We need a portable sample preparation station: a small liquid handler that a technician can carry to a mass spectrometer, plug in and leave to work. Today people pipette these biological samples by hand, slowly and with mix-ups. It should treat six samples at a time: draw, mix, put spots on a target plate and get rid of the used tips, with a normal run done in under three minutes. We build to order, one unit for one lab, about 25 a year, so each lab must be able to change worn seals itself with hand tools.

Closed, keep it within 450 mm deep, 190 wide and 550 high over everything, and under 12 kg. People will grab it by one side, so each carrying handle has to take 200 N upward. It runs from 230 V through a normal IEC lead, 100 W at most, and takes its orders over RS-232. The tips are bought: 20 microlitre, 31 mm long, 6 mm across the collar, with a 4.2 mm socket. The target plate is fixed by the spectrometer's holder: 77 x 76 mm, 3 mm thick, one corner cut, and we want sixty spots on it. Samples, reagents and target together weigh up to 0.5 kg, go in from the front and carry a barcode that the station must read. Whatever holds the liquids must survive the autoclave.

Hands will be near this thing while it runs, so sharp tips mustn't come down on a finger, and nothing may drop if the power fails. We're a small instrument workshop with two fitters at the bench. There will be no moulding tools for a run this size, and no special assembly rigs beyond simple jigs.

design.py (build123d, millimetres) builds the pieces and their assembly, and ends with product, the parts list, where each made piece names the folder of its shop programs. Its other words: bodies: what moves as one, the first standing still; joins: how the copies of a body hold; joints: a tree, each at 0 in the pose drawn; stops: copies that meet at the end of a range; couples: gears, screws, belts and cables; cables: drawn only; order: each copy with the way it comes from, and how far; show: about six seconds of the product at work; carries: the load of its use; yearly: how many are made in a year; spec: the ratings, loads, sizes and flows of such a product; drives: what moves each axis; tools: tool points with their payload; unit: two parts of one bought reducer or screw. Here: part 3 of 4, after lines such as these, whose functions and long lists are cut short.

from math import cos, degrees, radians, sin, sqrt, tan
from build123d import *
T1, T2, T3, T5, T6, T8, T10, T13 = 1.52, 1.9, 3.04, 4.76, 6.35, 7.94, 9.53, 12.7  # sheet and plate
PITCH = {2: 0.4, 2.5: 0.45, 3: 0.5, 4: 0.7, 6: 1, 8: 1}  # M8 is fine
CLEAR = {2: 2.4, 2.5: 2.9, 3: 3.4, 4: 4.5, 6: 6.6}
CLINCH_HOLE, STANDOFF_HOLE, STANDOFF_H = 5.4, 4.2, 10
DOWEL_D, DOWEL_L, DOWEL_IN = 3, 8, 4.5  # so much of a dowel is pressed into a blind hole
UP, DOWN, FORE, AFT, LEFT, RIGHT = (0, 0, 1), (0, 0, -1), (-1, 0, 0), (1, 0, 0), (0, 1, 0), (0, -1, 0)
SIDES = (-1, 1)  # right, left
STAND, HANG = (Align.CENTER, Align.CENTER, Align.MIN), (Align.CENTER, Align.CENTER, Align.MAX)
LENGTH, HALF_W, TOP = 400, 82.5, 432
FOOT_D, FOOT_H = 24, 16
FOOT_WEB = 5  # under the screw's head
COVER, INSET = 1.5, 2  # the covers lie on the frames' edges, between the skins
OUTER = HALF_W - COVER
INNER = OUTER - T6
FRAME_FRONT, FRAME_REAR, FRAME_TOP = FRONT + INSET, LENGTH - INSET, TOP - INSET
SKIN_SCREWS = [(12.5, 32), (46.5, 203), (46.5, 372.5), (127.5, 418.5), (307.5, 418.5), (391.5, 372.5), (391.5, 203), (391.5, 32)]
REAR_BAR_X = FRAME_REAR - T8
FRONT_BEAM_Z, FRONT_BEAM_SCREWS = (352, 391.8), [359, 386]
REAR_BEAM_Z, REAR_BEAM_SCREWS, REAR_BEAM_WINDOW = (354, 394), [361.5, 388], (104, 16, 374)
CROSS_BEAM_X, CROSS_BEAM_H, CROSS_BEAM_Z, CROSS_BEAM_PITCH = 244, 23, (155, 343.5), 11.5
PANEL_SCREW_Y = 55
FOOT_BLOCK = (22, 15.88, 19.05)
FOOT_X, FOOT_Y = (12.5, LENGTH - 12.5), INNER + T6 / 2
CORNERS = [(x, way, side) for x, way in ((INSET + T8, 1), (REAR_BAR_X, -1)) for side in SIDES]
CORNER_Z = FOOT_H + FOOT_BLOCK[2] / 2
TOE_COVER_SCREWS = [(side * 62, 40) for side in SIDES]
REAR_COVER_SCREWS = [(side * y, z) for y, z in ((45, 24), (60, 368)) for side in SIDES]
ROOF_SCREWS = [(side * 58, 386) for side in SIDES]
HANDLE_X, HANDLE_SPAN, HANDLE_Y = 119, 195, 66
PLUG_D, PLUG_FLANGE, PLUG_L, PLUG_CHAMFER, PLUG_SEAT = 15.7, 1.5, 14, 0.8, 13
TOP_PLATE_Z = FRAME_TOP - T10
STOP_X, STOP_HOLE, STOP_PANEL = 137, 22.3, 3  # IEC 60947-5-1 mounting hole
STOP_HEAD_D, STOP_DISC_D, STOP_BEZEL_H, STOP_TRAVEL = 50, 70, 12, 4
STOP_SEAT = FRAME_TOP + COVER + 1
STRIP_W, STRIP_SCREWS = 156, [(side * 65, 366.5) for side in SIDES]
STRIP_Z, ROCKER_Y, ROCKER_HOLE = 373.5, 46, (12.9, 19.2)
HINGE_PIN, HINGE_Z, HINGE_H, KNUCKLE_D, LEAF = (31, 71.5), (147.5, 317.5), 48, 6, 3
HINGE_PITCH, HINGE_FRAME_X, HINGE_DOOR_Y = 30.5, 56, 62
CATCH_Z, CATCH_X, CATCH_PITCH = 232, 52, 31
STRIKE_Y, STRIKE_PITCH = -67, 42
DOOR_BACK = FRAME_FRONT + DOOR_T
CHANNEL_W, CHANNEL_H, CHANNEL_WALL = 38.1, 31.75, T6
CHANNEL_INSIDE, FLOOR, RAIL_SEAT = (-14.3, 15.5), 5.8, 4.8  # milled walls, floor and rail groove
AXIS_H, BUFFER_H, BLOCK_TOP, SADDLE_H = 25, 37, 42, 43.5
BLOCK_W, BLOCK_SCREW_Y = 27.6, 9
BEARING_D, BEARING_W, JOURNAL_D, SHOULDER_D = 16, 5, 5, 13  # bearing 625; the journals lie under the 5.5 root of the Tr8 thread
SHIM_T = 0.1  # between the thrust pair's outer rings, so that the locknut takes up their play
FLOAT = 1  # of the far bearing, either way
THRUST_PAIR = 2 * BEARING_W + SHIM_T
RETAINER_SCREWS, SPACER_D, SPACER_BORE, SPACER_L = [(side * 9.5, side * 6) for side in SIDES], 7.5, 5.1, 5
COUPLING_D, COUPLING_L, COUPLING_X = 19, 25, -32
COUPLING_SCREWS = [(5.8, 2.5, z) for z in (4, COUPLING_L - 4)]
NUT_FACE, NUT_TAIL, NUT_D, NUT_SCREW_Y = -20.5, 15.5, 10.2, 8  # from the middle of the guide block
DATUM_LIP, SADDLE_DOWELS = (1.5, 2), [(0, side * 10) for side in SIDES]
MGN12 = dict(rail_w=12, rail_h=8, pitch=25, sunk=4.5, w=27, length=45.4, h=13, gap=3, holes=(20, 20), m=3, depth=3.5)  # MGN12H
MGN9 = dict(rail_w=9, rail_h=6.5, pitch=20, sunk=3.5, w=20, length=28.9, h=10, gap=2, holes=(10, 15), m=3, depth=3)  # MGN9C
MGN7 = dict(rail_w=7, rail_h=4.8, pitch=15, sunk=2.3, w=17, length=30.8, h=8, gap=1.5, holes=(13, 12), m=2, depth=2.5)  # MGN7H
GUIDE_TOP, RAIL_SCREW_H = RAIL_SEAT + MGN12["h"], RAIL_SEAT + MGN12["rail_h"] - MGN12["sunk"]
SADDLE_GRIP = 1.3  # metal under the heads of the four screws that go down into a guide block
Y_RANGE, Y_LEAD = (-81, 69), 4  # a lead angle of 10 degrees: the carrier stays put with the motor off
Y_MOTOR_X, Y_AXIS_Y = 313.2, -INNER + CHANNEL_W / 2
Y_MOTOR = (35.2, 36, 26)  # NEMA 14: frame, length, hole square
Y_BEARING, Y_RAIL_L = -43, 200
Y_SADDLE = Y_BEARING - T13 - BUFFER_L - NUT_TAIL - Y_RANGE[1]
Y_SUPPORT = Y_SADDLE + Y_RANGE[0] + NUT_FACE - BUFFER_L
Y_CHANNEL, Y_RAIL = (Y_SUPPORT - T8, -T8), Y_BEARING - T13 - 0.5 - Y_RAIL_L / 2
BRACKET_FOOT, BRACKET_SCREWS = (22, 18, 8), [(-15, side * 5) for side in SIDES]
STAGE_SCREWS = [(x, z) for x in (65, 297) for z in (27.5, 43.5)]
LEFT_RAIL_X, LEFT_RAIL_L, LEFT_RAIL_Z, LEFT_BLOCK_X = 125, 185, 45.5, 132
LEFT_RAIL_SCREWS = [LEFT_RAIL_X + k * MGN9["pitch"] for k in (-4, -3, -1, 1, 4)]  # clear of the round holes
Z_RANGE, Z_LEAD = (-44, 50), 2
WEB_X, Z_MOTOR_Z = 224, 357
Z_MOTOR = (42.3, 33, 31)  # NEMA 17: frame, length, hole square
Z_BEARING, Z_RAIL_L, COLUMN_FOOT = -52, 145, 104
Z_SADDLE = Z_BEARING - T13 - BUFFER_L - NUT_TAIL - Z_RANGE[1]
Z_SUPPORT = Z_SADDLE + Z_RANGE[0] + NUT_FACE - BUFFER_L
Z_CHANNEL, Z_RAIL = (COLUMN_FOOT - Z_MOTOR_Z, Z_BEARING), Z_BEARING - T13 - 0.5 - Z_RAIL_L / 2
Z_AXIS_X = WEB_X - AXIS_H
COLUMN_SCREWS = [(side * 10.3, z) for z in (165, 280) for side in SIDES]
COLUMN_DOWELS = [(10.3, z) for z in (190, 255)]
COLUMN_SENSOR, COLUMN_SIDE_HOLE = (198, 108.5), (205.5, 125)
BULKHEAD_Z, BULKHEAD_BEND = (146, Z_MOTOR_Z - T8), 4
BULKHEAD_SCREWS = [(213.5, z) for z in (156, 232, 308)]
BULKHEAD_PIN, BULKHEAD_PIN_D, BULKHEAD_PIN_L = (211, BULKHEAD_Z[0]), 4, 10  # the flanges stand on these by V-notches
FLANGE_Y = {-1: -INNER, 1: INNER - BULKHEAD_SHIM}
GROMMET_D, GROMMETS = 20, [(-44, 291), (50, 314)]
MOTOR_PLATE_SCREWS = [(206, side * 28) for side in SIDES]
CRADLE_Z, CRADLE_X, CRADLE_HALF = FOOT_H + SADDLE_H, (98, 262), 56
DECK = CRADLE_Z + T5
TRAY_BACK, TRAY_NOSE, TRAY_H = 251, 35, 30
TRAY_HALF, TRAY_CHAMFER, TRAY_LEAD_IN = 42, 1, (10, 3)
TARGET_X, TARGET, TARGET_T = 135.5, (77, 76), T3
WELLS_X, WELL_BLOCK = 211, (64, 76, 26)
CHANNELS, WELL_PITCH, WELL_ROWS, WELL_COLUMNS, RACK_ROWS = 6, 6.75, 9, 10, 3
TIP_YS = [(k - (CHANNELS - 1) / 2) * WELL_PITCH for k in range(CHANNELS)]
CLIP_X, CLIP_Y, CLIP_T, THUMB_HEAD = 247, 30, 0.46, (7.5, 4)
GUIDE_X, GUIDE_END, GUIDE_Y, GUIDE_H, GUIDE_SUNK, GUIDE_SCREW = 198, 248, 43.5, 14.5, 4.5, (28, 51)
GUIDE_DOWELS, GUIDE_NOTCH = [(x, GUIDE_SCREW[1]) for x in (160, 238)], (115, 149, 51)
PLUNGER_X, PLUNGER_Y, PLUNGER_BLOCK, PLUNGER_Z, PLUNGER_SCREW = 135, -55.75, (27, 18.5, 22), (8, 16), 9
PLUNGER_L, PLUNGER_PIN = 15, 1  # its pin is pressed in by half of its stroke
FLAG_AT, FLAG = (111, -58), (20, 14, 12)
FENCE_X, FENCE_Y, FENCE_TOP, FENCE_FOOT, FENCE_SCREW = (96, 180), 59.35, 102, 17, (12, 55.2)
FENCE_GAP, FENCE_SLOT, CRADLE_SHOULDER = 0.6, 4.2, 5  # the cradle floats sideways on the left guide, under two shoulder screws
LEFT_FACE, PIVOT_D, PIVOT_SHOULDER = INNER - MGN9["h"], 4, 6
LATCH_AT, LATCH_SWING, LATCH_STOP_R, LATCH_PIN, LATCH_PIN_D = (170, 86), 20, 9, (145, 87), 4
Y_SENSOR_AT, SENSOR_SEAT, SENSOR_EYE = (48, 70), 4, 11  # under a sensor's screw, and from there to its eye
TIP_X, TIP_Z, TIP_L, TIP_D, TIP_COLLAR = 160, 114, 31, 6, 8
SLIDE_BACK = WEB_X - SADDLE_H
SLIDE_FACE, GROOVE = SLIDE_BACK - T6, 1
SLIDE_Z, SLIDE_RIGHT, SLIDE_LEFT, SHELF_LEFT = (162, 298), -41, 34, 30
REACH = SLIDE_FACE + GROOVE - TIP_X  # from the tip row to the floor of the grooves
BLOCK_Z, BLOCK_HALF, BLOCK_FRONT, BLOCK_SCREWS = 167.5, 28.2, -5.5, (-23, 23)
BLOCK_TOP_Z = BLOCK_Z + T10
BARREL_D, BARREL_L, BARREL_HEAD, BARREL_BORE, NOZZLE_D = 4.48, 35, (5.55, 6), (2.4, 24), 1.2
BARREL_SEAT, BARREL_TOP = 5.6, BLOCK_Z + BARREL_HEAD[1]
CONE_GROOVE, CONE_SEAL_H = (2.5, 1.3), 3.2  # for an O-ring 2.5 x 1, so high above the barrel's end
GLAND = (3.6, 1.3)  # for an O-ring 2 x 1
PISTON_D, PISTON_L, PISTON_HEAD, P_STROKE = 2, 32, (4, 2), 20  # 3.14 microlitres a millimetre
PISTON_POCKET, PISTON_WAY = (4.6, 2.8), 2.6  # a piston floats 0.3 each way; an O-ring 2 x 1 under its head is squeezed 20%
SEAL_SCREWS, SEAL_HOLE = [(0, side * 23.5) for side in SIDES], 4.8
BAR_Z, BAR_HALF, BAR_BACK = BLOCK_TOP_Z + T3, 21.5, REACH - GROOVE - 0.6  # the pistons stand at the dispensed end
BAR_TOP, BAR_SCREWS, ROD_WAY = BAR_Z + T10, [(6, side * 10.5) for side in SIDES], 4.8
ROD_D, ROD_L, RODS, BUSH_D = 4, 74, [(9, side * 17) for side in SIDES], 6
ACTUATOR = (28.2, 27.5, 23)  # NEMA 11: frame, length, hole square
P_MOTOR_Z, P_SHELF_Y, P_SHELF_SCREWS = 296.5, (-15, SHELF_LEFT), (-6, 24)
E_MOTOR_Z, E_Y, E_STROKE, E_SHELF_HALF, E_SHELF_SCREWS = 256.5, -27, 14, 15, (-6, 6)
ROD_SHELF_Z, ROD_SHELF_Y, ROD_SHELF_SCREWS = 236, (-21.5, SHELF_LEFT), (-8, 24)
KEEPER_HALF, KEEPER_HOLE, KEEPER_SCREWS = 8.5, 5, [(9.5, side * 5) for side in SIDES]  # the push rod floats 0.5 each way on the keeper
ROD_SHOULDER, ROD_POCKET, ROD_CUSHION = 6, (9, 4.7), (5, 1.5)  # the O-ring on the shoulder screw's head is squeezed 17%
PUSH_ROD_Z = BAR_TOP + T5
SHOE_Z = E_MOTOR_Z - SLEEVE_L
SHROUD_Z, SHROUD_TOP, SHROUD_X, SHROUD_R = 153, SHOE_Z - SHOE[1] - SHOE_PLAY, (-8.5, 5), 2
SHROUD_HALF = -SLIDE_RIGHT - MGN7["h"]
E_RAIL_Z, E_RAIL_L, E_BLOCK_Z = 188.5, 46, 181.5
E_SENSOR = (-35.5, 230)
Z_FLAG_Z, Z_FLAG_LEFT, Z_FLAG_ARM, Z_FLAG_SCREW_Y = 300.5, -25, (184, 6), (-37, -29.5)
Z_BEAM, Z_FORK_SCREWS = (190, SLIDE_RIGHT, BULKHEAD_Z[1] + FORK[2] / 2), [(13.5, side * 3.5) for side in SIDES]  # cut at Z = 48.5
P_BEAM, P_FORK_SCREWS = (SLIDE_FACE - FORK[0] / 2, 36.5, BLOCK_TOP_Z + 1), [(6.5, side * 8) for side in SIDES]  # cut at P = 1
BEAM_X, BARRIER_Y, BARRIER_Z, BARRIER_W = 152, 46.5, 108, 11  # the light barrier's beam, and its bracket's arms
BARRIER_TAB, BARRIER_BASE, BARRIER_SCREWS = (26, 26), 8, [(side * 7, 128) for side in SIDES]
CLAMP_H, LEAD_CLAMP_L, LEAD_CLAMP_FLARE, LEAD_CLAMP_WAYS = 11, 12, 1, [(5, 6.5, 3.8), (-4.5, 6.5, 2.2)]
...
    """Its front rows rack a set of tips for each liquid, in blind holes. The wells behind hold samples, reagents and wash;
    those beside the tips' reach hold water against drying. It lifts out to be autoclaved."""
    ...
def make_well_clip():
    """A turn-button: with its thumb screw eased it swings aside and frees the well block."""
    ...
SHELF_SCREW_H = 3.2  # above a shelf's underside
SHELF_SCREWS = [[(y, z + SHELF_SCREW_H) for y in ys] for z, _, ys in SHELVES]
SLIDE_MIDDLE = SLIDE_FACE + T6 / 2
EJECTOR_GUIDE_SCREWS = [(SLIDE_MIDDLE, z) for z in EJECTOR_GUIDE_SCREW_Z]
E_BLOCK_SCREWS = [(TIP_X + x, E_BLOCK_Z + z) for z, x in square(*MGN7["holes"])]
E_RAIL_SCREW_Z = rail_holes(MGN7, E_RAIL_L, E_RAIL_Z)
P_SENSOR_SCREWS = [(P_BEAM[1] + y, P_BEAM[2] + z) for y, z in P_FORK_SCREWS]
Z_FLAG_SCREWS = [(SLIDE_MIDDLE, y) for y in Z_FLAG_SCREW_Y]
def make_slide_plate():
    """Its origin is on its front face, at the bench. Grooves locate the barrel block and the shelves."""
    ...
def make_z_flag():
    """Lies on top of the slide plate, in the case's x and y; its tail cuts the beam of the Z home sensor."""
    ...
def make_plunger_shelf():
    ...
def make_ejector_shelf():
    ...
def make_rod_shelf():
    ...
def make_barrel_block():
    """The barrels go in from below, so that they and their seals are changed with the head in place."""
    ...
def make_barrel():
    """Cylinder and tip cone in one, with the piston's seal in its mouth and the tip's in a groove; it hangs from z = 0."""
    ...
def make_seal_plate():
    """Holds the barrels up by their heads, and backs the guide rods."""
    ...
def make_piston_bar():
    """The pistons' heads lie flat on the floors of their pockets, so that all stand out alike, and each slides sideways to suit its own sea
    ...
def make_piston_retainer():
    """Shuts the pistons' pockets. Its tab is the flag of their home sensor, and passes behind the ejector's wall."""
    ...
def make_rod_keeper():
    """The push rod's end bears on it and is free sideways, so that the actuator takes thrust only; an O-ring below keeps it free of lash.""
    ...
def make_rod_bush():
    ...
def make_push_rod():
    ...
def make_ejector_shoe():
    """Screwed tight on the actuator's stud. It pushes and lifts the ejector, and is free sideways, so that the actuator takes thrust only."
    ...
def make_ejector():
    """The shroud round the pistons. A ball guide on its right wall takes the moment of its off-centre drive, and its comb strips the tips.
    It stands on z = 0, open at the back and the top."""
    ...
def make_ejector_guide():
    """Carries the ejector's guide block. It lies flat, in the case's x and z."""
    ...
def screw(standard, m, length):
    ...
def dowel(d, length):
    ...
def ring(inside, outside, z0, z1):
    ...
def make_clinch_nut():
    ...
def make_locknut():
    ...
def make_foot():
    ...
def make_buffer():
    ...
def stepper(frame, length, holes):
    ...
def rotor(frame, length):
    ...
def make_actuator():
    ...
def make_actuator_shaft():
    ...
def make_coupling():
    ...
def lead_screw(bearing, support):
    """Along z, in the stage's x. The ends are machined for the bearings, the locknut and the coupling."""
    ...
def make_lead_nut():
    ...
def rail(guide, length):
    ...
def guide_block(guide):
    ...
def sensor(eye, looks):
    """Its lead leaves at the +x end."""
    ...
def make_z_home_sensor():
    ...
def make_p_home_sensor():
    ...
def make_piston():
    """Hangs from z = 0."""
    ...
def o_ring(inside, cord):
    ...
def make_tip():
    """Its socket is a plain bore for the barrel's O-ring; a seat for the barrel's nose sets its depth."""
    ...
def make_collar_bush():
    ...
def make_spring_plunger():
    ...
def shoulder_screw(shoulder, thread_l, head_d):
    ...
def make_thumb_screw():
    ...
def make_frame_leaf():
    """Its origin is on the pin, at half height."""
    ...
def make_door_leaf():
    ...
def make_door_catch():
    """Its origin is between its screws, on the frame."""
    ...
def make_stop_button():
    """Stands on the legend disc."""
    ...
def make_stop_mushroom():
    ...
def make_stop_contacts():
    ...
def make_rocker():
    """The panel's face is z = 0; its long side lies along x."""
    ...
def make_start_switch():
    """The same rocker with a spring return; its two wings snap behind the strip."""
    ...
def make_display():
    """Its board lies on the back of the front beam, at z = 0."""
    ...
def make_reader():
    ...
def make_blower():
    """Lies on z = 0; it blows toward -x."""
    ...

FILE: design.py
def din_rail(length, pitch):
    """Top-hat rail EN 60715, 35 x 7.5, along y on the face x = 0."""
    with BuildPart() as part:
        with BuildSketch(Plane.XZ):
            add(symmetric((0, 13.5), (6.5, 13.5), (6.5, 17.5), (7.5, 17.5), (7.5, 12.5), (1, 12.5)))
        extrude(amount=length / 2, both=True)
        bore([(1, y, 0) for y in pair(pitch)], AFT, CLEAR[4], 1)
    return part.part


def rail_module(w, *corners):
    """A unit that clips to a top-hat rail; corners are (depth, height) from the rail's foot and middle."""
    with BuildPart() as unit:
        with BuildSketch(Plane.XZ):
            add(outline(*corners))
            add(symmetric((0, 13.6), (6.5, 13.6), (6.5, 17.5), (7.5, 17.5)), mode=Mode.SUBTRACT)
        extrude(amount=w / 2, both=True)
    return unit.part


def make_terminal():
    with BuildPart() as terminal:
        add(rail_module(TERMINAL_W - 0.2, (4, -38), (14, -38, 2), (21, 22), (TERMINAL_D, 29), (TERMINAL_D, 54, 2), (4, 54, 2)))
        bore([(TERMINAL_D, 0, z) for z in TERMINAL_ENTRIES], AFT, 5, 3)
        with BuildSketch(Plane.XZ.offset(TERMINAL_W / 2 - 0.1)):
            add(outline((9, -10), (15, -10), (19, 24), (22, 30), (22, 50), (9, 50)))
        extrude(amount=-0.5, mode=Mode.SUBTRACT)
        bore([(6.5, 0.1 - TERMINAL_W / 2, 49)], RIGHT, 2.4, 2)
    return terminal.part


def make_safety_relay():
    with BuildPart() as relay:
        add(rail_module(22.5, (4, -46), (52, -46), (52, 46), (4, 46)))
        block(5.5, 44, -11.25, -10.75, -40, 37, Mode.SUBTRACT)
        with Locations(*seats(at_y(square(32.5, 71, 24.75, -1.5), -10.75), RIGHT)):
            Cylinder(1.5, 0.5, align=STAND)
        block(12, 34, -8, 8, 46, 51)
    return relay.part


def make_power_supply():
    """Its terminals lie finger-safe at the bottom of their entries: 24 V above, and mains below, under a hood that grips the cord."""
    with BuildPart() as supply:
        add(rail_module(52, (4, -45), (72, -45), (72, -33), (84, -33), (84, 43), (78, 47), (4, 47)))
        block(SUPPLY_ENTRY - 7.5, SUPPLY_ENTRY + 7.5, -20, 8, -45 - HOOD_H, -45)
        bore([(SUPPLY_ENTRY, -6, -45 - HOOD_H)], DOWN, CORD_D, HOOD_H)
        bore([(SUPPLY_ENTRY, 13, -45)], DOWN, 4, 12)
        bore([(SUPPLY_ENTRY, y, 47) for y in (-13, 1)], UP, 4, 12)
    return supply.part


def make_inlet():
    with BuildPart() as inlet:
        with BuildSketch():
            RectangleRounded(*INLET_FLANGE, 2)
            round_holes([(x, 0) for x in pair(INLET_PITCH)], CLEAR[3])
        extrude(amount=3)
        with BuildSketch():
            RectangleRounded(*INLET_BODY, 2)
        extrude(amount=-INLET_DEPTH)
        with BuildSketch(Plane.XY.offset(3)):
            add(outline((-12, -2), (12, -2), (12, 9), (7, 14), (-7, 14), (-12, 9)))
        extrude(amount=-16, mode=Mode.SUBTRACT)
        for x, y in ((-7, 4), (7, 4), (0, 8)):
            block(x - 1, x + 1, y - 2, y + 2, -13, 0)
            block(x - 0.4, x + 0.4, y - 2.4, y + 2.4, -INLET_DEPTH - 9, -INLET_DEPTH)
        block(-11, 11, -13, -5, 2, 3, Mode.SUBTRACT)
    return inlet.part


def make_inlet_boot():
    """Stretched by 6% over the inlet's body and its flag receptacles; the cord and the earth wire leave upward. The origin is the inlet's."""
    (w, h), wall, (neck_d, neck_h), stretch = INLET_BODY, BOOT_WALL, BOOT_NECK, 1.06
    with BuildPart() as boot:
        with BuildSketch(Plane.XY.offset(-BOOT_DEPTH)):
            RectangleRounded(w + 2 * wall, h + 2 * wall, 2 + wall)
        extrude(amount=BOOT_DEPTH - T8 - 0.5)
        with Locations(*seats([(x, h / 2, -depth) for x, depth, _ in BOOT_WAYS], LEFT)):
            Cylinder(neck_d / 2, neck_h, align=STAND)
        with BuildSketch(Plane.XY.offset(wall - BOOT_DEPTH)):
            RectangleRounded(w / stretch, h / stretch, 2)
        extrude(amount=BOOT_DEPTH, mode=Mode.SUBTRACT)
        for x, depth, d in BOOT_WAYS:
            bore([(x, h / 2 + neck_h, -depth)], LEFT, d, neck_h + 2)
    return boot.part


def cable_clamp(h, ways, length=8, flare=0):
    """Its screw is at the origin and its cables run along y; a way is (x, height, diameter)."""
    sides = [x + side * (d / 2 + flare + 1) for x, _, d in ways for side in SIDES]
    with BuildPart() as clamp:
        block(min(-4, *sides), max(4, *sides), -length / 2, length / 2, 0, h)
        bore([(0, 0, h)], UP, CLEAR[3], h)
        for x, z, d in ways:
            for side in SIDES:
                bore([(x, side * length / 2, z)], (0, side, 0), d, length / 2, flare)
    return clamp.part


def make_clamp_post():
    with BuildPart() as post:
        with BuildSketch():
            RegularPolygon(5.5 / 2, 6, major_radius=False)
        extrude(amount=POST_L)
        Cylinder(1.5, POST_STUD, align=HANG)
        bore([(0, 0, POST_L)], UP, 3, POST_STUD + 1)
    return post.part


def make_data_socket():
    return turned((0, -12), (3, -12), (3, -8), (4, -8), (4, 0), (5.5, 0), (5.5, 7), (3.5, 7), (3.5, 2), (0, 2))


def make_earth_lug():
    with BuildPart() as lug:
        with BuildSketch():
            Circle(4.2)
            add(panel(-13, 0, -2.5, 2.5))
            Circle(2.15, mode=Mode.SUBTRACT)
        extrude(amount=0.8)
        block(-13, -7, -2.5, 2.5, 0, 4)
    return lug.part


def make_grommet():
    """Takes a motor's and a sensor's cable through the bulkhead."""
    r = GROMMET_D / 2
    with BuildPart() as grommet:
        add(turned((0, -2), (r + 1, -2), (r + 1, 0), (r, 0), (r, T3), (r + 2, T3), (r + 2, T3 + 2), (0, T3 + 2)))
        for x, _, d in LEAD_CLAMP_WAYS:
            bore([(x, 0, T3 + 2)], UP, d, T3 + 4)
    return grommet.part


def make_edge_strip():
    with BuildPart() as strip:
        for z, h, grow in ((-1, 1, 1), (0, T2, 0), (T2, 1, 1)):
            with BuildSketch(Plane.XY.offset(z)):
                add(panel_window(grow))
                add(panel_window(-1.2), mode=Mode.SUBTRACT)
            extrude(amount=h)
    return strip.part


def make_loom_clip():
    """Its cables run along x."""
    with BuildPart() as clip:
        block(-7, 7, -12, 12, 0, 1)
        block(-4, 4, -12, 12, 1, 7)
        block(-4, 4, -10.5, 10.5, 1, 6, Mode.SUBTRACT)
    return clip.part


def make_wire_clip():
    with BuildPart() as clip:
        block(-7, 7, -3, 3, 0, 0.5)
        block(-3, 3, -2, 2, 0.5, 3.5)
        bore([(3, 0, WIRE_H)], AFT, 2.2, 6)
    return clip.part


# ================================================================ places
def facing(origin, out, x_dir):
    return Location(Plane(origin=origin, x_dir=x_dir, z_dir=out))


def upright(y):
    """For a flat piece drawn in the case's x and z: its underside at y, its thickness toward the right."""
    return facing((0, y, 0), RIGHT, AFT)


def across(x, y=0, z=0):
    """For a flat piece drawn in the case's y and z: its underside at x, its thickness toward the rear."""
    return facing((x, y, z), AFT, LEFT)


def in_frames(points):
    return [place for side in SIDES for place in seats(at_y(points, side * OUTER), (0, side, 0))]


def on_stages(stage, points, out):
    return [stage * place for place in seats(points, out)]


Y_STAGE = Pos(Y_MOTOR_X, Y_AXIS_Y, FOOT_H)
Z_STAGE = facing((WEB_X, 0, Z_MOTOR_Z), FORE, UP)

STAGES = [(Y_STAGE, Y_BEARING, Y_SUPPORT, Y_SADDLE), (Z_STAGE, Z_BEARING, Z_SUPPORT, Z_SADDLE)]


def on_axis(x, out=AFT):
    return facing((x, 0, AXIS_H), out, LEFT)


BEARINGS = [stage * on_axis(x) for stage, bearing, support, _ in STAGES for x in (bearing - BEARING_W, bearing - THRUST_PAIR, support - FLOAT - BEARING_W)]
Y_MOTOR_PLACE = Y_STAGE * on_axis(0, FORE)
Z_MOTOR_PLACE = facing((Z_AXIS_X, 0, Z_MOTOR_Z), DOWN, AFT)
ACTUATORS = [facing((TIP_X, 0, P_MOTOR_Z), DOWN, LEFT), facing((TIP_X, E_Y, E_MOTOR_Z), DOWN, RIGHT)]
READER_TURN = Rot(0, -READER_TILT, 0) * Rot(-READER_LEAN, 0, 0)
READER_PLACE = Pos(READER_AT[0], READER_Y, READER_AT[1]) * READER_TURN * Pos(0, 0, -STEM_DROP)
READER_SIGHT = [round(v, 4) for v in (READER_TURN * Pos(DOWN)).position]
BOSS_PLACE = Pos(READER_AT[0], INNER - T3, READER_AT[1]) * Rot(0, -READER_TILT, 0) * Rot(90, 0, 0)
SENSORS = [facing((Y_SENSOR_AT[0], -INNER, Y_SENSOR_AT[1]), LEFT, AFT), facing((COLUMN_SENSOR[0], -CHANNEL_W / 2, COLUMN_SENSOR[1]), RIGHT, AFT),
           facing((SLIDE_FACE, *E_SENSOR), FORE, UP), *[facing((BEAM_X + SENSOR_EYE, side * BARRIER_Y, BARRIER_Z), DOWN, AFT) for side in SIDES]]
POSTS = [facing((TIP_X, y, z - T8 + SHELF_SCREW_H), out, FORE) for y, z, out in ((E_Y - E_SHELF_HALF, E_MOTOR_Z, RIGHT), (SHELF_LEFT, P_MOTOR_Z, LEFT))]
LEAD_CLAMPS = [post * Pos(0, 0, POST_L) for post in POSTS] + [facing((WEB_X, *at), FORE, (0, -side, 0)) for at, side in zip(WEB_CLAMPS, SIDES)]
GROMMET_PLACES = [facing((WEB_X, *at), AFT, (0, -side, 0)) for at, side in zip(GROMMETS, SIDES)]
CORD_CLAMP_PLACE = facing((CORD_CLAMP[0], -INNER, CORD_CLAMP[1]), LEFT, AFT)
HANDLE_FEET = at_z(square(HANDLE_SPAN, 2 * HANDLE_Y, HANDLE_X + HANDLE_SPAN / 2), FRAME_TOP + COVER)
FEET = [(x, side * FOOT_Y) for x in FOOT_X for side in SIDES]
TRAY_TOP = DECK + TRAY_H


def on_head(points, z):
    return [(TIP_X + x, y, z) for x, y in points]


# kind of screw: standard, diameter, length
SCREWS = {
    "Frame screw": ("ISO10642", 3, 12), "Top plate screw": ("ISO10642", 3, 12), "Corner screw": ("ISO10642", 4, 12), "Bar screw": ("ISO10642", 4, 14),
    "Beam screw": ("ISO10642", 4, 16), "Bulkhead screw": ("ISO10642", 4, 12), "Stage screw": ("ISO10642", 4, 10), "Skin screw": ("ISO7380", 3, 6),
    "Cover screw": ("ISO7380", 3, 6), "Strip screw": ("ISO7380", 3, 6), "Display screw": ("ISO7380", 3, 6), "Handle screw": ("ISO4762", 6, 20),
    "Hinge screw": ("ISO7380", 3, 8), "Door screw": ("ISO7380", 3, 8), "Pull screw": ("ISO7380", 3, 10), "Catch screw": ("ISO7380", 3, 8),
    "Bracket screw": ("ISO7380", 3, 8), "Boss screw": ("ISO10642", 3, 8), "Stem set screw": ("ISO4026", 4, 5), "Blower screw": ("ISO4762", 3, 18),
    "Panel screw": ("ISO7380", 4, 10), "DIN rail screw": ("ISO7380", 4, 6), "Board screw": ("ISO4762", 3, 6), "Inlet screw": ("ISO7380", 3, 10),
    "Earth screw": ("ISO7380", 4, 8), "Rail screw": ("ISO4762", 3, 8), "Block screw": ("ISO10642", 3, 12), "Retainer screw": ("ISO4762", 3, 8),
    "Nut screw": ("ISO4762", 3, 8), "Y motor screw": ("ISO4762", 3, 8), "Z motor screw": ("ISO10642", 3, 12), "Motor plate screw": ("ISO4762", 4, 14),
    "Column screw": ("ISO4762", 4, 8), "Saddle screw": ("ISO4762", 3, 30), "Side bracket screw": ("ISO4762", 3, 12),
    "Deck screw": ("ISO10642", 3, 12), "Guide screw": ("ISO4762", 3, 14), "Clamp screw": ("ISO4762", 3, 16), "Sensor screw": ("ISO4762", 3, 8),
    "Shelf screw": ("ISO10642", 3, 12), "Seal screw": ("ISO10642", 3, 10), "Actuator screw": ("ISO4762", 2.5, 12),
    "E rail screw": ("ISO4762", 2, 5), "E block screw": ("ISO10642", 2, 5),
    "Coupling screw": ("ISO4762", 2.5, 8), "Ejector guide screw": ("ISO4762", 3, 8), "Foot screw": ("ISO4762", 3, 10),
    "Keeper screw": ("ISO4762", 3, 10), "Piston bar screw": ("ISO10642", 3, 10), "Z flag screw": ("ISO10642", 3, 8), "Barrier screw": ("ISO4762", 3, 8),
    "Inlet cover screw": ("ISO4762", 3, 35),
}


def screws(kind, places):
    part = screw(*SCREWS[kind])
    return [place * part for place in places]


def copies(part, places):
    return [place * part for place in places]


if __name__ == "__main__":
    terminal = make_terminal()
    terminal_places = [Pos(PANEL_BACK, TERMINAL_Y + k * TERMINAL_W, CROSS_BEAM_Z[1]) for k in range(TERMINALS)]
    assembly = Compound(children=[
        upright(-INNER) * make_right_frame(),  # Right frame-1
        upright(OUTER) * make_left_frame(),  # Left frame-1
        Pos(INSET, 0, FOOT_H) * make_front_bar(),  # Front bar-1
        Pos(REAR_BAR_X, 0, FOOT_H) * make_rear_bar(),  # Rear bar-1
        Pos(FRAME_FRONT, 0, FRONT_BEAM_Z[0]) * make_front_beam(),  # Front beam-1
        Pos(REAR_BAR_X, 0, REAR_BEAM_Z[0]) * make_rear_beam(),  # Rear beam-1
        *copies(make_cross_beam(), [Pos(CROSS_BEAM_X, 0, z - CROSS_BEAM_H / 2) for z in CROSS_BEAM_Z]),  # Cross beam
        *copies(make_foot_block(), [facing((x, side * (INNER - FOOT_BLOCK[1] / 2), CORNER_Z), (0, 0, -way * side), (way, 0, 0)) for x, way, side in CORNERS]),  # Foot block
        *copies(make_foot(), seats(at_z(FEET, FOOT_H), UP)),  # Foot
        *screws("Foot screw", seats(at_z(FEET, FOOT_H - FOOT_WEB), DOWN)),  # Foot screw
        Pos(WEB_X, 0, 0) * make_bulkhead(),  # Bulkhead-1
        upright(INNER) * make_bulkhead_shim(),  # Bulkhead shim-1
        *copies(dowel(BULKHEAD_PIN_D, BULKHEAD_PIN_L), [place * Pos(0, 0, -BULKHEAD_PIN_L) for place in in_frames([BULKHEAD_PIN])]),  # Bulkhead pin
        *copies(make_clinch_nut(), [p for side in SIDES for p in seats(at_y(BULKHEAD_SCREWS, FLANGE_Y[side] - side * T3), (0, -side, 0))]),  # Clinch nut
        *copies(make_clinch_nut(), seats(at_z(MOTOR_PLATE_SCREWS, BULKHEAD_Z[1] - T3), DOWN) + seats(at_x(LOWER_RAIL_SCREWS, PANEL_X), FORE)),  # Clinch nut
        *screws("Frame screw", in_frames(FRAME_M3)),  # Frame screw
        *screws("Top plate screw", in_frames(TOP_PLATE_M3)),  # Top plate screw
        *screws("Corner screw", in_frames(CORNER_M4)),  # Corner screw
        *screws("Bar screw", seats(at_x(CORNER_END_SCREWS, INSET), FORE) + seats(at_x(CORNER_END_SCREWS, FRAME_REAR), AFT)),  # Bar screw
        *screws("Beam screw", in_frames(BEAM_M4)),  # Beam screw
        *screws("Bulkhead screw", in_frames(BULKHEAD_SCREWS)),  # Bulkhead screw
        *screws("Stage screw", seats(at_y(STAGE_SCREWS, -OUTER), RIGHT)),  # Stage screw

        # covers and roof
        *copies(make_side_skin(), [upright(-OUTER), upright(HALF_W)]),  # Side skin
        *screws("Skin screw", [p for side in SIDES for p in seats(at_y(SKIN_SCREWS, side * HALF_W), (0, side, 0))]),  # Skin screw
        Pos(0, 0, FRAME_TOP) * make_roof(),  # Roof-1
        across(INSET - COVER) * make_toe_cover(),  # Toe cover-1
        across(FRAME_REAR) * make_rear_cover(),  # Rear cover-1
        *screws("Cover screw", seats(at_x(TOE_COVER_SCREWS, INSET - COVER), FORE) + seats(at_x(REAR_COVER_SCREWS + ROOF_SCREWS, FRAME_REAR + COVER), AFT)),  # Cover screw
        Pos(HANDLE_X, 0, TOP_PLATE_Z) * make_front_top_plate(),  # Front top plate-1
        Pos(HANDLE_X + HANDLE_SPAN, 0, TOP_PLATE_Z) * make_rear_top_plate(),  # Rear top plate-1
        *copies(make_handle(), [Pos(x, y, z + PLUG_FLANGE) for x, y, z in HANDLE_FEET[:2]]),  # Handle
        *copies(make_handle_plug(), seats(HANDLE_FEET, UP)),  # Handle plug
        *screws("Handle screw", seats([(x, y, TOP_PLATE_Z) for x, y, _ in HANDLE_FEET], DOWN)),  # Handle screw
        Pos(STOP_X, 0, STOP_SEAT) * ring(STOP_HOLE, STOP_DISC_D, -1, 0),  # Stop disc-1
        Pos(STOP_X, 0, STOP_SEAT) * make_stop_button(),  # Stop button-1
        Pos(STOP_X, 0, STOP_SEAT) * make_stop_mushroom(),  # Stop mushroom-1
        Pos(STOP_X, 0, FRAME_TOP - STOP_PANEL) * ring(22, 29, -5, 0),  # Stop nut-1
        Pos(STOP_X, 0, STOP_SEAT - 12) * make_stop_contacts(),  # Stop contacts-1

        # display strip and door
        across(FRAME_FRONT - T1, 0, STRIP_Z) * make_display_strip(),  # Display strip-1
        *screws("Strip screw", seats(at_x(STRIP_SCREWS, FRAME_FRONT - T1), FORE)),  # Strip screw
        across(FRAME_FRONT + T8, 0, STRIP_Z) * make_display(),  # Display-1
        *screws("Display screw", seats(at_x(DISPLAY_SCREWS, FRAME_FRONT + T8 + 1.6), AFT)),  # Display screw
        facing((FRAME_FRONT - T1, -ROCKER_Y, STRIP_Z), FORE, DOWN) * make_start_switch(),  # Start switch-1
        facing((FRAME_FRONT - T1, ROCKER_Y, STRIP_Z), FORE, DOWN) * make_rocker(),  # Power switch-1
        across(FRAME_FRONT) * make_door(),  # Door-1
        facing((FRAME_FRONT, *PULL_SCREWS[0]), FORE, UP) * make_door_pull(),  # Door pull-1
        *screws("Pull screw", seats(at_x(PULL_SCREWS, DOOR_BACK), AFT)),  # Pull screw
        across(DOOR_BACK, STRIKE_Y, CATCH_Z) * make_strike_plate(),  # Strike plate-1
        *copies(make_frame_leaf(), [Pos(*HINGE_PIN, z) for z in HINGE_Z]),  # Frame leaf
        *copies(make_door_leaf(), [Pos(*HINGE_PIN, z) for z in HINGE_Z]),  # Door leaf
        *screws("Hinge screw", seats([(HINGE_FRAME_X, INNER - LEAF, z) for z in HINGE_SCREW_Z], RIGHT)),  # Hinge screw
        *screws("Door screw", seats(at_x(DOOR_HINGE_SCREWS + STRIKE_SCREWS, FRAME_FRONT), FORE)),  # Door screw
        facing((CATCH_X, -INNER, CATCH_Z), LEFT, AFT) * make_door_catch(),  # Door catch-1
        *screws("Catch screw", seats(at_y(CATCH_SCREWS, 3 - INNER), LEFT)),  # Catch screw

        # reader, blower and electrics
        upright(INNER) * Pos(*READER_AT) * make_reader_bracket(),  # Reader bracket-1
        BOSS_PLACE * make_reader_boss(),  # Reader boss-1
        READER_PLACE * make_reader_stem(),  # Reader stem-1
        READER_PLACE * make_reader(),  # Barcode reader-1
        *screws("Boss screw", seats(at_y([READER_AT], INNER), LEFT)),  # Boss screw
        *screws("Stem set screw", [BOSS_PLACE * Pos(0, 0, STEM_AT + STEM_D / 2 / STEM_WAY.Y + 1.6 * tan(radians(READER_LEAN)) + 5)]),  # Stem set screw
        upright(INNER) * Pos(*BLOWER_AT) * make_fan_plate(),  # Fan plate-1
        upright(INNER - T3) * Pos(*BLOWER_AT) * make_blower(),  # Blower-1
        *screws("Bracket screw", seats(at_y(READER_SCREWS + FAN_PLATE_SCREWS, INNER - T3), RIGHT)),  # Bracket screw
        *screws("Blower screw", seats([(BLOWER_AT[0] + x, INNER - T3 - BLOWER_T, BLOWER_AT[1] + z) for x, z in BLOWER_EARS], RIGHT)),  # Blower screw
        across(PANEL_X) * make_electrics_panel(),  # Electrics panel-1
        *screws("Panel screw", seats(at_x(PANEL_SCREWS[:2], PANEL_BACK) + at_x(PANEL_SCREWS[2:], PANEL_BACK + 1), AFT)),  # Panel screw
        Pos(PANEL_BACK, 0, CROSS_BEAM_Z[1]) * din_rail(2 * PANEL_HALF - 5, 2 * PANEL_SCREW_Y),  # Upper DIN rail-1
        Pos(PANEL_BACK, LOWER_RAIL_Y, LOWER_RAIL_Z) * din_rail(LOWER_RAIL_L, LOWER_RAIL_PITCH),  # Lower DIN rail-1
        *screws("DIN rail screw", seats(at_x(LOWER_RAIL_SCREWS, PANEL_BACK + 1), AFT)),  # DIN rail screw
        *copies(terminal, terminal_places[:FUSE_PLACE] + terminal_places[FUSE_PLACE + 1:]),  # Terminal
        terminal_places[FUSE_PLACE] * terminal,  # Fuse terminal-1
        Pos(PANEL_BACK, RELAY_Y, LOWER_RAIL_Z) * make_safety_relay(),  # Safety relay-1
        Pos(PANEL_BACK, SUPPLY_Y, LOWER_RAIL_Z) * make_power_supply(),  # Power supply-1
        *copies(ring(3, STANDOFF_HOLE, 0, STANDOFF_H), seats(at_x(STANDOFFS, PANEL_X), AFT)),  # Standoff
        across(PANEL_X + STANDOFF_H, *BOARD_AT) * make_controller_board(),  # Controller board-1
        *screws("Board screw", seats(at_x(STANDOFFS, PANEL_X + STANDOFF_H + BOARD_T), AFT)),  # Board screw
        across(FRAME_REAR, *INLET_AT) * make_inlet(),  # Mains inlet-1
        across(FRAME_REAR, *INLET_AT) * make_inlet_boot(),  # Inlet boot-1
        across(FRAME_REAR, *INLET_AT) * make_inlet_cover(),  # Inlet cover-1
        *screws("Inlet cover screw", seats(at_x(INLET_COVER_SCREWS, FRAME_REAR - GUARD_DEPTH), FORE)),  # Inlet cover screw
        CORD_CLAMP_PLACE * cable_clamp(CLAMP_H, [(*CORD_WAY, CORD_D)]),  # Cord clamp-1
        *copies(make_clamp_post(), POSTS),  # Clamp post
        *copies(cable_clamp(CLAMP_H, LEAD_CLAMP_WAYS, LEAD_CLAMP_L, LEAD_CLAMP_FLARE), LEAD_CLAMPS),  # Lead clamp
        *screws("Clamp screw", [place * Pos(0, 0, CLAMP_H) for place in (CORD_CLAMP_PLACE, *LEAD_CLAMPS)]),  # Clamp screw
        *screws("Inlet screw", seats(at_x(INLET_SCREWS, FRAME_REAR + 3), AFT)),  # Inlet screw
        across(FRAME_REAR, *DATA_AT) * make_data_socket(),  # Data socket-1
        *copies(ring(4.3, 8, 0, 0.5), seats(at_x(EARTH_STUDS, REAR_BAR_X), FORE)),  # Earth washer
        *copies(make_earth_lug(), [facing(point, FORE, DOWN) for point in at_x(EARTH_STUDS, REAR_BAR_X - 0.5)]),  # Earth lug
        *screws("Earth screw", seats(at_x(EARTH_STUDS, REAR_BAR_X - 1.3), FORE)),  # Earth screw
        *copies(make_grommet(), GROMMET_PLACES),  # Grommet
        across(PANEL_X) * make_edge_strip(),  # Edge strip-1
        *copies(make_loom_clip(), [facing((x, side * INNER, LOOM_Z), (0, -side, 0), AFT) for x, side in LOOM_CLIPS]),  # Loom clip
        *copies(make_wire_clip(), [facing((x, -INNER, z), LEFT, way) for x, z, way in WIRE_CLIPS]),  # Wire clip
        *copies(make_wire_clip(), [facing((BARRIER_CLIP_X, side * BARRIER_Y, BARRIER_Z), DOWN, AFT) for side in SIDES]),  # Wire clip
        *copies(make_wire_clip(), [facing((SLIDE_MIDDLE, SLIDE_LEFT, z), LEFT, UP) for z in HEAD_CLIP_Z]),  # Wire clip
        SENSORS[1] * sensor((-SENSOR_EYE, -4, 4), RIGHT),  # Tray sensor-1
        *copies(sensor((-SENSOR_EYE, 0, 8), UP), SENSORS[0:3:2]),  # Face sensor
        Pos(WEB_X, 0, BARRIER_Z) * make_barrier_bracket(),  # Barrier bracket-1
        *screws("Barrier screw", seats(at_x(BARRIER_SCREWS, WEB_X + T3), AFT)),  # Barrier screw
        SENSORS[3] * sensor((-SENSOR_EYE, -4, 4), RIGHT),  # Barrier receiver-1
        SENSORS[4] * sensor((-SENSOR_EYE, 4, 4), LEFT),  # Barrier sender-1
        Pos(Z_BEAM) * make_z_home_sensor(),  # Z home sensor-1
        facing(P_BEAM, UP, LEFT) * make_p_home_sensor(),  # P home sensor-1
        *screws("Sensor screw", [place * Pos(0, 0, SENSOR_SEAT) for place in SENSORS]),  # Sensor screw
        *screws("Sensor screw", seats(at_z(Z_SENSOR_SCREWS, BULKHEAD_Z[1] + SENSOR_SEAT), UP) + seats(at_x(P_SENSOR_SCREWS, SLIDE_FACE - SENSOR_SEAT), FORE)),  # Sensor screw

        # the two screw stages: the first copies are Y's, the last Z's
        Y_STAGE * make_y_channel(),  # Y channel-1
        Z_STAGE * make_z_column(),  # Z column-1
        Y_STAGE * Pos(Y_RAIL, 0, RAIL_SEAT) * rail(MGN12, Y_RAIL_L),  # Y rail-1
        Z_STAGE * Pos(Z_RAIL, 0, RAIL_SEAT) * rail(MGN12, Z_RAIL_L),  # Z rail-1
        facing((LEFT_RAIL_X, INNER, LEFT_RAIL_Z), RIGHT, AFT) * rail(MGN9, LEFT_RAIL_L),  # Left rail-1
        Y_STAGE * Pos(Y_SADDLE, 0, RAIL_SEAT) * guide_block(MGN12),  # Y guide block-1
        Z_STAGE * Pos(Z_SADDLE, 0, RAIL_SEAT) * guide_block(MGN12),  # Z guide block-1
        facing((LEFT_BLOCK_X, INNER, LEFT_RAIL_Z), RIGHT, AFT) * guide_block(MGN9),  # Left guide block-1
        *screws("Rail screw", on_stages(Y_STAGE, [(x, 0, RAIL_SCREW_H) for x in rail_holes(MGN12, Y_RAIL_L, Y_RAIL)], UP)),  # Rail screw
        *screws("Rail screw", on_stages(Z_STAGE, [(x, 0, RAIL_SCREW_H) for x in rail_holes(MGN12, Z_RAIL_L, Z_RAIL)], UP)),  # Rail screw
        *screws("Rail screw", seats([(x, INNER - 3, LEFT_RAIL_Z) for x in LEFT_RAIL_SCREWS], RIGHT)),  # Rail screw
        *copies(make_support_block(), [stage * Pos(support, 0, AXIS_H) for stage, _, support, _ in STAGES]),  # Support block
        *copies(make_bearing_block(), [stage * Pos(bearing, 0, AXIS_H) for stage, bearing, _, _ in STAGES]),  # Bearing block
        *screws("Block screw", [p for stage, bearing, support, _ in STAGES for x in (support - T8 / 2, bearing - T13 / 2) for p in on_stages(stage, [(x, side * BLOCK_SCREW_Y, 0) for side in SIDES], DOWN)]),  # Block screw
        *screws("Block screw", on_stages(Y_STAGE, at_z(BRACKET_SCREWS, 0), DOWN)),  # Block screw
        *copies(ring(9.2, BEARING_D, 0, BEARING_W), BEARINGS),  # Bearing outer ring
        *copies(ring(JOURNAL_D, 8.5, 0, BEARING_W), BEARINGS),  # Bearing inner ring
        *copies(ring(10, BEARING_D, -SHIM_T, 0), BEARINGS[::3]),  # Bearing shim
        *copies(make_bearing_retainer(), [stage * on_axis(bearing) for stage, bearing, _, _ in STAGES]),  # Bearing retainer
        *screws("Retainer screw", [p for stage, bearing, _, _ in STAGES for p in on_stages(stage, [(bearing + T1, y, AXIS_H + z) for y, z in RETAINER_SCREWS], AFT)]),  # Retainer screw
        *copies(make_bearing_spacer(), [stage * on_axis(bearing) for stage, bearing, _, _ in STAGES]),  # Bearing spacer
        *copies(make_locknut(), [stage * on_axis(bearing + SPACER_L) for stage, bearing, _, _ in STAGES]),  # Locknut
        *copies(make_coupling(), [stage * on_axis(COUPLING_X) for stage, _, _, _ in STAGES]),  # Coupling
        *screws("Coupling screw", [p for stage, _, _, _ in STAGES for p in on_stages(stage * on_axis(COUPLING_X), COUPLING_SCREWS, LEFT)]),  # Coupling screw
        *copies(make_buffer(), [stage * facing((x, 0, BUFFER_H), out, LEFT) for stage, bearing, support, _ in STAGES for x, out in ((support, AFT), (bearing - T13, FORE))]),  # Buffer
        Y_STAGE * on_axis(0) * lead_screw(Y_BEARING, Y_SUPPORT),  # Y lead screw-1
        Z_STAGE * on_axis(0) * lead_screw(Z_BEARING, Z_SUPPORT),  # Z lead screw-1
        Y_STAGE * on_axis(Y_SADDLE + NUT_FACE, FORE) * make_lead_nut(),  # Y nut-1
        Z_STAGE * on_axis(Z_SADDLE + NUT_FACE, FORE) * make_lead_nut(),  # Z nut-1
        *copies(make_nut_block(), [stage * Pos(saddle, 0, GUIDE_TOP) for stage, _, _, saddle in STAGES]),  # Nut block
        *screws("Nut screw", [p for stage, _, _, saddle in STAGES for p in on_stages(stage, [(saddle + NUT_FACE - 3.5, side * NUT_SCREW_Y, AXIS_H) for side in SIDES], FORE)]),  # Nut screw
        *screws("Saddle screw", [p for stage, _, _, saddle in STAGES for p in on_stages(stage, at_z(square(*MGN12["holes"], saddle), SADDLE_H + SADDLE_GRIP), UP)]),  # Saddle screw
        *copies(dowel(DOWEL_D, DOWEL_L), [stage * Pos(saddle + x, y, SADDLE_H - DOWEL_IN) for stage, _, _, saddle in STAGES for x, y in SADDLE_DOWELS]),  # Saddle dowel
        Y_STAGE * make_y_motor_bracket(),  # Y motor bracket-1
        Y_MOTOR_PLACE * stepper(*Y_MOTOR),  # Y motor-1
        Y_MOTOR_PLACE * rotor(*Y_MOTOR[:2]),  # Y rotor-1
        *screws("Y motor screw", on_stages(Y_STAGE, at_x(square(Y_MOTOR[2], Y_MOTOR[2], 0, AXIS_H), 3.2 - T8), FORE)),  # Y motor screw
        Pos(Z_AXIS_X, 0, BULKHEAD_Z[1]) * make_z_motor_plate(),  # Z motor plate-1
        Z_MOTOR_PLACE * stepper(*Z_MOTOR),  # Z motor-1
        Z_MOTOR_PLACE * rotor(*Z_MOTOR[:2]),  # Z rotor-1
        *screws("Z motor screw", seats(at_z(square(Z_MOTOR[2], Z_MOTOR[2], Z_AXIS_X), BULKHEAD_Z[1]), DOWN)),  # Z motor screw
        *screws("Motor plate screw", seats(at_z(MOTOR_PLATE_SCREWS, Z_MOTOR_Z), UP)),  # Motor plate screw
        *screws("Column screw", seats(at_x(COLUMN_SCREWS, WEB_X + T3), AFT)),  # Column screw
        *copies(dowel(DOWEL_D, 10), seats(at_x(COLUMN_DOWELS, WEB_X - FLOOR), AFT)),  # Column dowel

        # carrier and tray
        Pos(TRAY_BACK, 0, CRADLE_Z) * make_cradle(),  # Cradle-1
        Pos(LEFT_BLOCK_X, LEFT_FACE, LEFT_RAIL_Z) * make_side_bracket(),  # Side bracket-1
        *screws("Side bracket screw", seats(at_y(square(*MGN9["holes"], LEFT_BLOCK_X, LEFT_RAIL_Z), LEFT_FACE - T13 + 3.2), RIGHT)),  # Side bracket screw
        *copies(shoulder_screw(CRADLE_SHOULDER, 4, 7), seats(at_z(FENCE_SCREWS, CRADLE_Z), UP)),  # Cradle screw
        Pos(0, -GUIDE_Y, DECK) * make_tray_guide(),  # Tray guide-1
        Pos(0, GUIDE_Y, DECK) * make_datum_guide(),  # Datum guide-1
        *copies(dowel(DOWEL_D, DOWEL_L), seats(at_z(GUIDE_DOWELS, DECK + DOWEL_IN), DOWN)),  # Guide dowel
        *screws("Guide screw", seats(at_z(GUIDE_SCREWS, DECK + GUIDE_H - GUIDE_SUNK), UP)),  # Guide screw
        Pos(TRAY_BACK, 0, DECK) * make_tray_stop(),  # Tray stop-1
        Pos(PLUNGER_X, PLUNGER_Y, DECK) * make_plunger_block(),  # Plunger block-1
        *copies(make_spring_plunger(), seats([(PLUNGER_X, -TRAY_HALF - PLUNGER_PIN - PLUNGER_L, DECK + z) for z in PLUNGER_Z], RIGHT)),  # Spring plunger
        Pos(*FLAG_AT, DECK) * make_home_flag(),  # Home flag-1

        *screws("Deck screw", seats(at_z(PLUNGER_BLOCK_SCREWS + TRAY_STOP_SCREWS + [FLAG_AT], CRADLE_Z), DOWN)),  # Deck screw
        upright(FENCE_Y) * Pos(*LATCH_AT) * make_latch(),  # Latch-1
        facing((LATCH_AT[0], FENCE_Y, LATCH_AT[1]), LEFT, AFT) * shoulder_screw(PIVOT_SHOULDER, 3, 8),  # Latch pivot-1
        facing((LATCH_AT[0], LEFT_FACE, LATCH_AT[1]), LEFT, AFT) * ring(4.3, 9, 0, 0.5),  # Latch washer-1
        upright(LEFT_FACE) * Pos(*LATCH_STOP) * dowel(DOWEL_D, DOWEL_L),  # Latch stop pin-1
        Pos(TRAY_BACK, 0, DECK) * make_tray(),  # Tray-1
        upright(TRAY_HALF + 16.5) * Pos(*LATCH_PIN) * dowel(LATCH_PIN_D, 24),  # Tray pin-1
        Pos(TARGET_X, 0, TRAY_TOP - TARGET_T) * make_target(),  # Target-1
        Pos(WELLS_X, 0, TRAY_TOP - WELL_BLOCK[2]) * make_well_block(),  # Well block-1
        *copies(make_well_clip(), [Pos(CLIP_X, side * CLIP_Y, TRAY_TOP) for side in SIDES]),  # Well clip
        *copies(make_thumb_screw(), [Pos(CLIP_X, side * CLIP_Y, TRAY_TOP + CLIP_T) for side in SIDES]),  # Clip screw

        # head
        Pos(SLIDE_FACE, 0, 0) * make_slide_plate(),  # Slide plate-1
        Pos(0, 0, Z_FLAG_Z) * make_z_flag(),  # Z flag-1
        *screws("Z flag screw", seats(at_z(Z_FLAG_SCREWS, Z_FLAG_Z + T3), UP)),  # Z flag screw
        Pos(TIP_X, 0, BLOCK_Z) * make_barrel_block(),  # Barrel block-1
        Pos(TIP_X, 0, ROD_SHELF_Z) * make_rod_shelf(),  # Rod shelf-1
        Pos(TIP_X, 0, P_MOTOR_Z - T8) * make_plunger_shelf(),  # Plunger shelf-1
        Pos(TIP_X, E_Y, E_MOTOR_Z - T8) * make_ejector_shelf(),  # Ejector shelf-1
        *screws("Shelf screw", seats(at_x(sum(SHELF_SCREWS, []), SLIDE_BACK), AFT)),  # Shelf screw
        facing((TIP_X + REACH - DOWEL_IN, 0, BLOCK_Z + T10 / 2), AFT, LEFT) * dowel(DOWEL_D, DOWEL_L),  # Block dowel-1
        *copies(make_barrel(), [Pos(TIP_X, y, BARREL_TOP) for y in TIP_YS]),  # Barrel
        *copies(o_ring(PISTON_D, 1), [Pos(TIP_X, y, BARREL_TOP - GLAND[1] / 2) for y in TIP_YS]),  # Piston seal
        *copies(o_ring(CONE_GROOVE[0], 1), [Pos(TIP_X, y, BARREL_TOP - BARREL_L + CONE_SEAL_H) for y in TIP_YS]),  # Cone seal
        Pos(TIP_X, 0, BLOCK_Z - T3) * make_seal_plate(),  # Seal plate-1
        *screws("Seal screw", seats(on_head(SEAL_SCREWS, BLOCK_Z - T3), DOWN)),  # Seal screw
        *copies(dowel(ROD_D, ROD_L), seats(on_head(RODS, BLOCK_Z), UP)),  # Guide rod
        Pos(TIP_X, 0, BAR_Z) * make_piston_bar(),  # Piston bar-1
        *copies(make_rod_bush(), seats(on_head(RODS, BAR_TOP - T8), UP)),  # Rod bush
        *copies(make_piston(), [Pos(TIP_X, y, BAR_Z + PISTON_POCKET[1]) for y in TIP_YS]),  # Piston
        *copies(o_ring(PISTON_D, 1), [Pos(TIP_X, y, BAR_Z + (PISTON_POCKET[1] - PISTON_HEAD[1]) / 2) for y in TIP_YS]),  # Piston cushion
        Pos(TIP_X, 0, BLOCK_TOP_Z) * make_piston_retainer(),  # Piston retainer-1
        *screws("Piston bar screw", seats(on_head(BAR_SCREWS, BLOCK_TOP_Z), DOWN)),  # Piston bar screw
        Pos(TIP_X, 0, BAR_TOP) * make_rod_keeper(),  # Rod keeper-1
        *screws("Keeper screw", seats(on_head(KEEPER_SCREWS, PUSH_ROD_Z), UP)),  # Keeper screw
        Pos(TIP_X, 0, PUSH_ROD_Z) * make_push_rod(),  # Push rod-1
        facing((TIP_X, 0, PUSH_ROD_Z), DOWN, AFT) * shoulder_screw(ROD_SHOULDER, 4, 8),  # Rod screw-1
        Pos(TIP_X, 0, BAR_TOP - (ROD_SHOULDER - T5) / 2) * o_ring(*ROD_CUSHION),  # Rod cushion-1
        Pos(TIP_X, 0, ROD_SHELF_Z + T6) * make_collar_bush(),  # Collar bush-1
        *copies(make_actuator(), ACTUATORS),  # Actuator
        *copies(make_actuator_shaft(), [ACTUATORS[0] * Pos(0, 0, P_STROKE), ACTUATORS[1]]),  # Actuator shaft
        *screws("Actuator screw", [place * Pos(x, y, T8) for place in ACTUATORS for x, y in square(ACTUATOR[2], ACTUATOR[2])]),  # Actuator screw
        Pos(TIP_X, E_Y, SHOE_Z) * make_ejector_shoe(),  # Ejector shoe-1
        Pos(TIP_X, 0, SHROUD_Z) * make_ejector(),  # Ejector-1
        facing((TIP_X, -SHROUD_HALF, E_RAIL_Z), RIGHT, UP) * rail(MGN7, E_RAIL_L),  # E rail-1
        facing((TIP_X, -SHROUD_HALF, E_BLOCK_Z), RIGHT, UP) * guide_block(MGN7),  # E guide block-1
        *screws("E rail screw", seats([(TIP_X, MGN7["sunk"] - MGN7["rail_h"] - SHROUD_HALF, z) for z in E_RAIL_SCREW_Z], RIGHT)),  # E rail screw
        upright(SLIDE_RIGHT) * make_ejector_guide(),  # Ejector guide-1
        *screws("E block screw", seats(at_y(E_BLOCK_SCREWS, SLIDE_RIGHT - T3), RIGHT)),  # E block screw
        *screws("Ejector guide screw", seats(at_y(EJECTOR_GUIDE_SCREWS, SLIDE_RIGHT - T3), RIGHT)),  # Ejector guide screw
        *copies(make_tip(), [Pos(TIP_X, y, TIP_Z) for y in TIP_YS]),  # Tip
    ])


# ================================================================ product
def named(piece, first, last=None):
    """Copies 1 to first, or first to last."""
    return [f"{piece}-{k}" for k in (range(1, first + 1) if last is None else range(first, last + 1))]


def put(what, way=None, travel=40, **more):
    step = {"put": [what] if isinstance(what, str) else what}
    return {**step, "from": list(way), "travel": travel, **more} if way else {**step, **more}


def group(name, *steps):
    return {"group": name, "steps": list(steps)}


def opposite(way):
    return tuple(-v for v in way)


def made(material, finish, *pieces):
    return {piece: {"folder": piece.lower().replace(" ", "_"), "material": material, "finish": finish} for piece in pieces}


def bought(name, finish, material, grams, **more):
    return {"bought": name, "finish": finish, "material": material, "grams": grams, **more}


def thread(d, start, end, male=False, pitch=None):
    return {"male": male, "d": d, "pitch": pitch or PITCH[d], "from": list(start), "to": list(end)}


def motor_threads(holes, m):
    return [thread(m, (x, y, 0), (x, y, -4.5)) for x, y in square(holes, holes)]


def block_threads(guide):
    return [thread(guide["m"], (x, y, guide["h"]), (x, y, guide["h"] - guide["depth"])) for x, y in square(*guide["holes"])]


def journal_thread(bearing):
    return [thread(JOURNAL_D, (0, 0, bearing + 1), (0, 0, bearing + SPACER_L + 5), True, 0.5)]


def bearing_rings(k):
    return [f"Bearing outer ring-{k}", f"Bearing inner ring-{k}"]


def stage_steps(axis, k, channel_name, motor, out, rail_screws):
    """Builds a screw stage in its channel; k is 1 for Y and 2 for Z."""
    away, under = opposite(motor), opposite(out)
    return [
        put(channel_name), put(f"{axis} rail-1", out), put(rail_screws, out), put(f"{axis} guide block-1", motor, 210),
        group(f"{axis} support", put(f"Support block-{k}"), put(f"Buffer-{2 * k - 1}", motor)),
        put(f"@{axis} support", out, 50), put(named("Block screw", 4 * k - 3, 4 * k - 2), under),
        group(f"{axis} thrust bearing", put(f"Bearing block-{k}"), put(bearing_rings(3 * k - 1), motor), put(f"Bearing shim-{k}", motor),
              put(bearing_rings(3 * k - 2), motor), put(f"Bearing retainer-{k}", motor), put(named("Retainer screw", 2 * k - 1, 2 * k), motor),
              put(f"Buffer-{2 * k}", away)),
        group(f"{axis} saddle", put(f"Nut block-{k}"), put(named("Saddle dowel", 2 * k - 1, 2 * k), out)),
        group(f"{axis} spindle", put([f"{axis} lead screw-1", f"{axis} nut-1"]), put(f"@{axis} saddle", motor, 180),
              put(named("Nut screw", 2 * k - 1, 2 * k), away, 20), put(bearing_rings(3 * k), away), put(f"@{axis} thrust bearing", motor, 70),
              put(f"Bearing spacer-{k}", motor), put(f"Locknut-{k}", motor)),
        put(f"@{axis} spindle", path=[[18 * v for v in motor], [50 * v for v in out]]), put(named("Block screw", 4 * k - 1, 4 * k), under),
        put(f"Coupling-{k}", motor), put(f"Coupling screw-{2 * k - 1}", out),
    ]


def spinning(axis, k):
    return [f"{axis} lead screw-1", f"{axis} rotor-1", f"Coupling-{k}", *named("Coupling screw", 2 * k - 1, 2 * k), f"Bearing spacer-{k}", f"Locknut-{k}",
            *named("Bearing inner ring", 3 * k - 2, 3 * k)]


def saddle(axis, k):
    return [f"{axis} guide block-1", f"{axis} nut-1", f"Nut block-{k}", *named("Nut screw", 2 * k - 1, 2 * k), *named("Saddle screw", 4 * k - 3, 4 * k),
            *named("Saddle dowel", 2 * k - 1, 2 * k)]


def slide(name, on, moves, at, axis, limits, **more):
    return {"name": name, "type": "slide", "on": on, "moves": moves, "at": list(at), "axis": list(axis), "range": list(limits), **more}


def hinge(name, on, moves, at, axis, **more):
    return {"name": name, "type": "hinge", "on": on, "moves": moves, "at": list(at), "axis": list(axis), **more}


def stop(joint, at, *between):
    return {"joint": joint, "at": at, "between": list(between)}


def over_row(k):
    """The Y that brings a row of the well block, from 0 at the front, under the tips."""
    return TIP_X - WELLS_X - (k - (WELL_ROWS - 1) / 2) * WELL_PITCH


AL, SHEET_AL, STAINLESS = "aluminium 6061-T6", "aluminium 5052-H32", "stainless steel 304"
GREY, BLUE, DARK, TINT = "#d8d8d8 anodised", "#a9b8d8 anodised", "#3c3c3a anodised", "#4444c8 clear"
Y_MOTOR_NAME, Z_MOTOR_NAME = "stepper motor NEMA 14, 1.8 deg, 1 A, 0.23 N m", "stepper motor NEMA 17, 1.8 deg, 1.3 A, 0.4 N m"
Y_SCREW_NAME, Z_SCREW_NAME = [f"lead screw Tr8x{lead} with machined 5 mm ends and anti-backlash nut" for lead in (Y_LEAD, Z_LEAD)]
Y_GUIDE_NAME, Z_GUIDE_NAME, E_GUIDE_NAME = [f"linear ball guide MGN{size}H x {length}" for size, length in ((12, Y_RAIL_L), (12, Z_RAIL_L), (7, E_RAIL_L))]
ACTUATOR_NAME = "captive stepper linear actuator NEMA 11, 1 mm lead, 25 mm stroke, 0.67 A, 110 N"
HINGE_NAME, STOP_NAME = "cranked stainless door hinge 48 mm with 110 deg stop", "emergency stop button 22 mm, latching, 50 mm mushroom"
TIPS = range(1, CHANNELS + 1)
TERMINAL_ROW = named("Terminal", FUSE_PLACE) + ["Fuse terminal-1"] + named("Terminal", FUSE_PLACE + 1, TERMINALS - 1)


def bent_run(body, d, corners):
    """Straight runs, bent at each corner to a little over three diameters."""
    points = [Vector(corner) for corner in corners]
    ways = [(b - a).normalized() for a, b in zip(points, points[1:])]
    through = [(body, points[0], ways[0])]
    for corner, into, out in zip(points[1:], ways, ways[1:]):
        back = 3.3 * d * tan(radians(into.get_angle(out)) / 2)
        through += [(body, corner - into * back, into)] + [(body, corner + out * back, out)] * (back > 0.01)
    return through + [(body, points[-1], ways[-1])]


def cable(d, colour, *corners, head=()):
    """The corners lie on the case. If it goes on to the head, a half circle hangs between the two runs."""
    through = bent_run("case", d, corners)
    if head:
        (_, end, up), *rest = bent_run("head", d, head)
        span = end - through[-1][1]
        through += [("case", end - span / 2 - up * span.length / 2, span.normalized()), ("case", end, up), *rest]
    return {"d": d, "finish": f"{colour} plastic", "through": [[body, [round(v, 2) for v in p], [round(v, 3) for v in way]] for body, p, way in through]}


def socket(name, lane, z=None):
    """Out of a socket on the board to a lane behind it, and along that lane to the height z."""
    y, height = BOARD_AT[0] + SOCKETS[name][0], BOARD_AT[1] + SOCKETS[name][1]
    return [(BOARD_FACE, y, height), (lane, y, height), (lane, y, z)]


def terminal_entry(place, row, lane):
    """Out of a rail terminal's lower or upper entry to a lane behind it."""
    y, z = TERMINAL_Y + place * TERMINAL_W, CROSS_BEAM_Z[1] + TERMINAL_ENTRIES[row]
    return [(PANEL_BACK + TERMINAL_D - 3, y, z), (lane, y, z)]
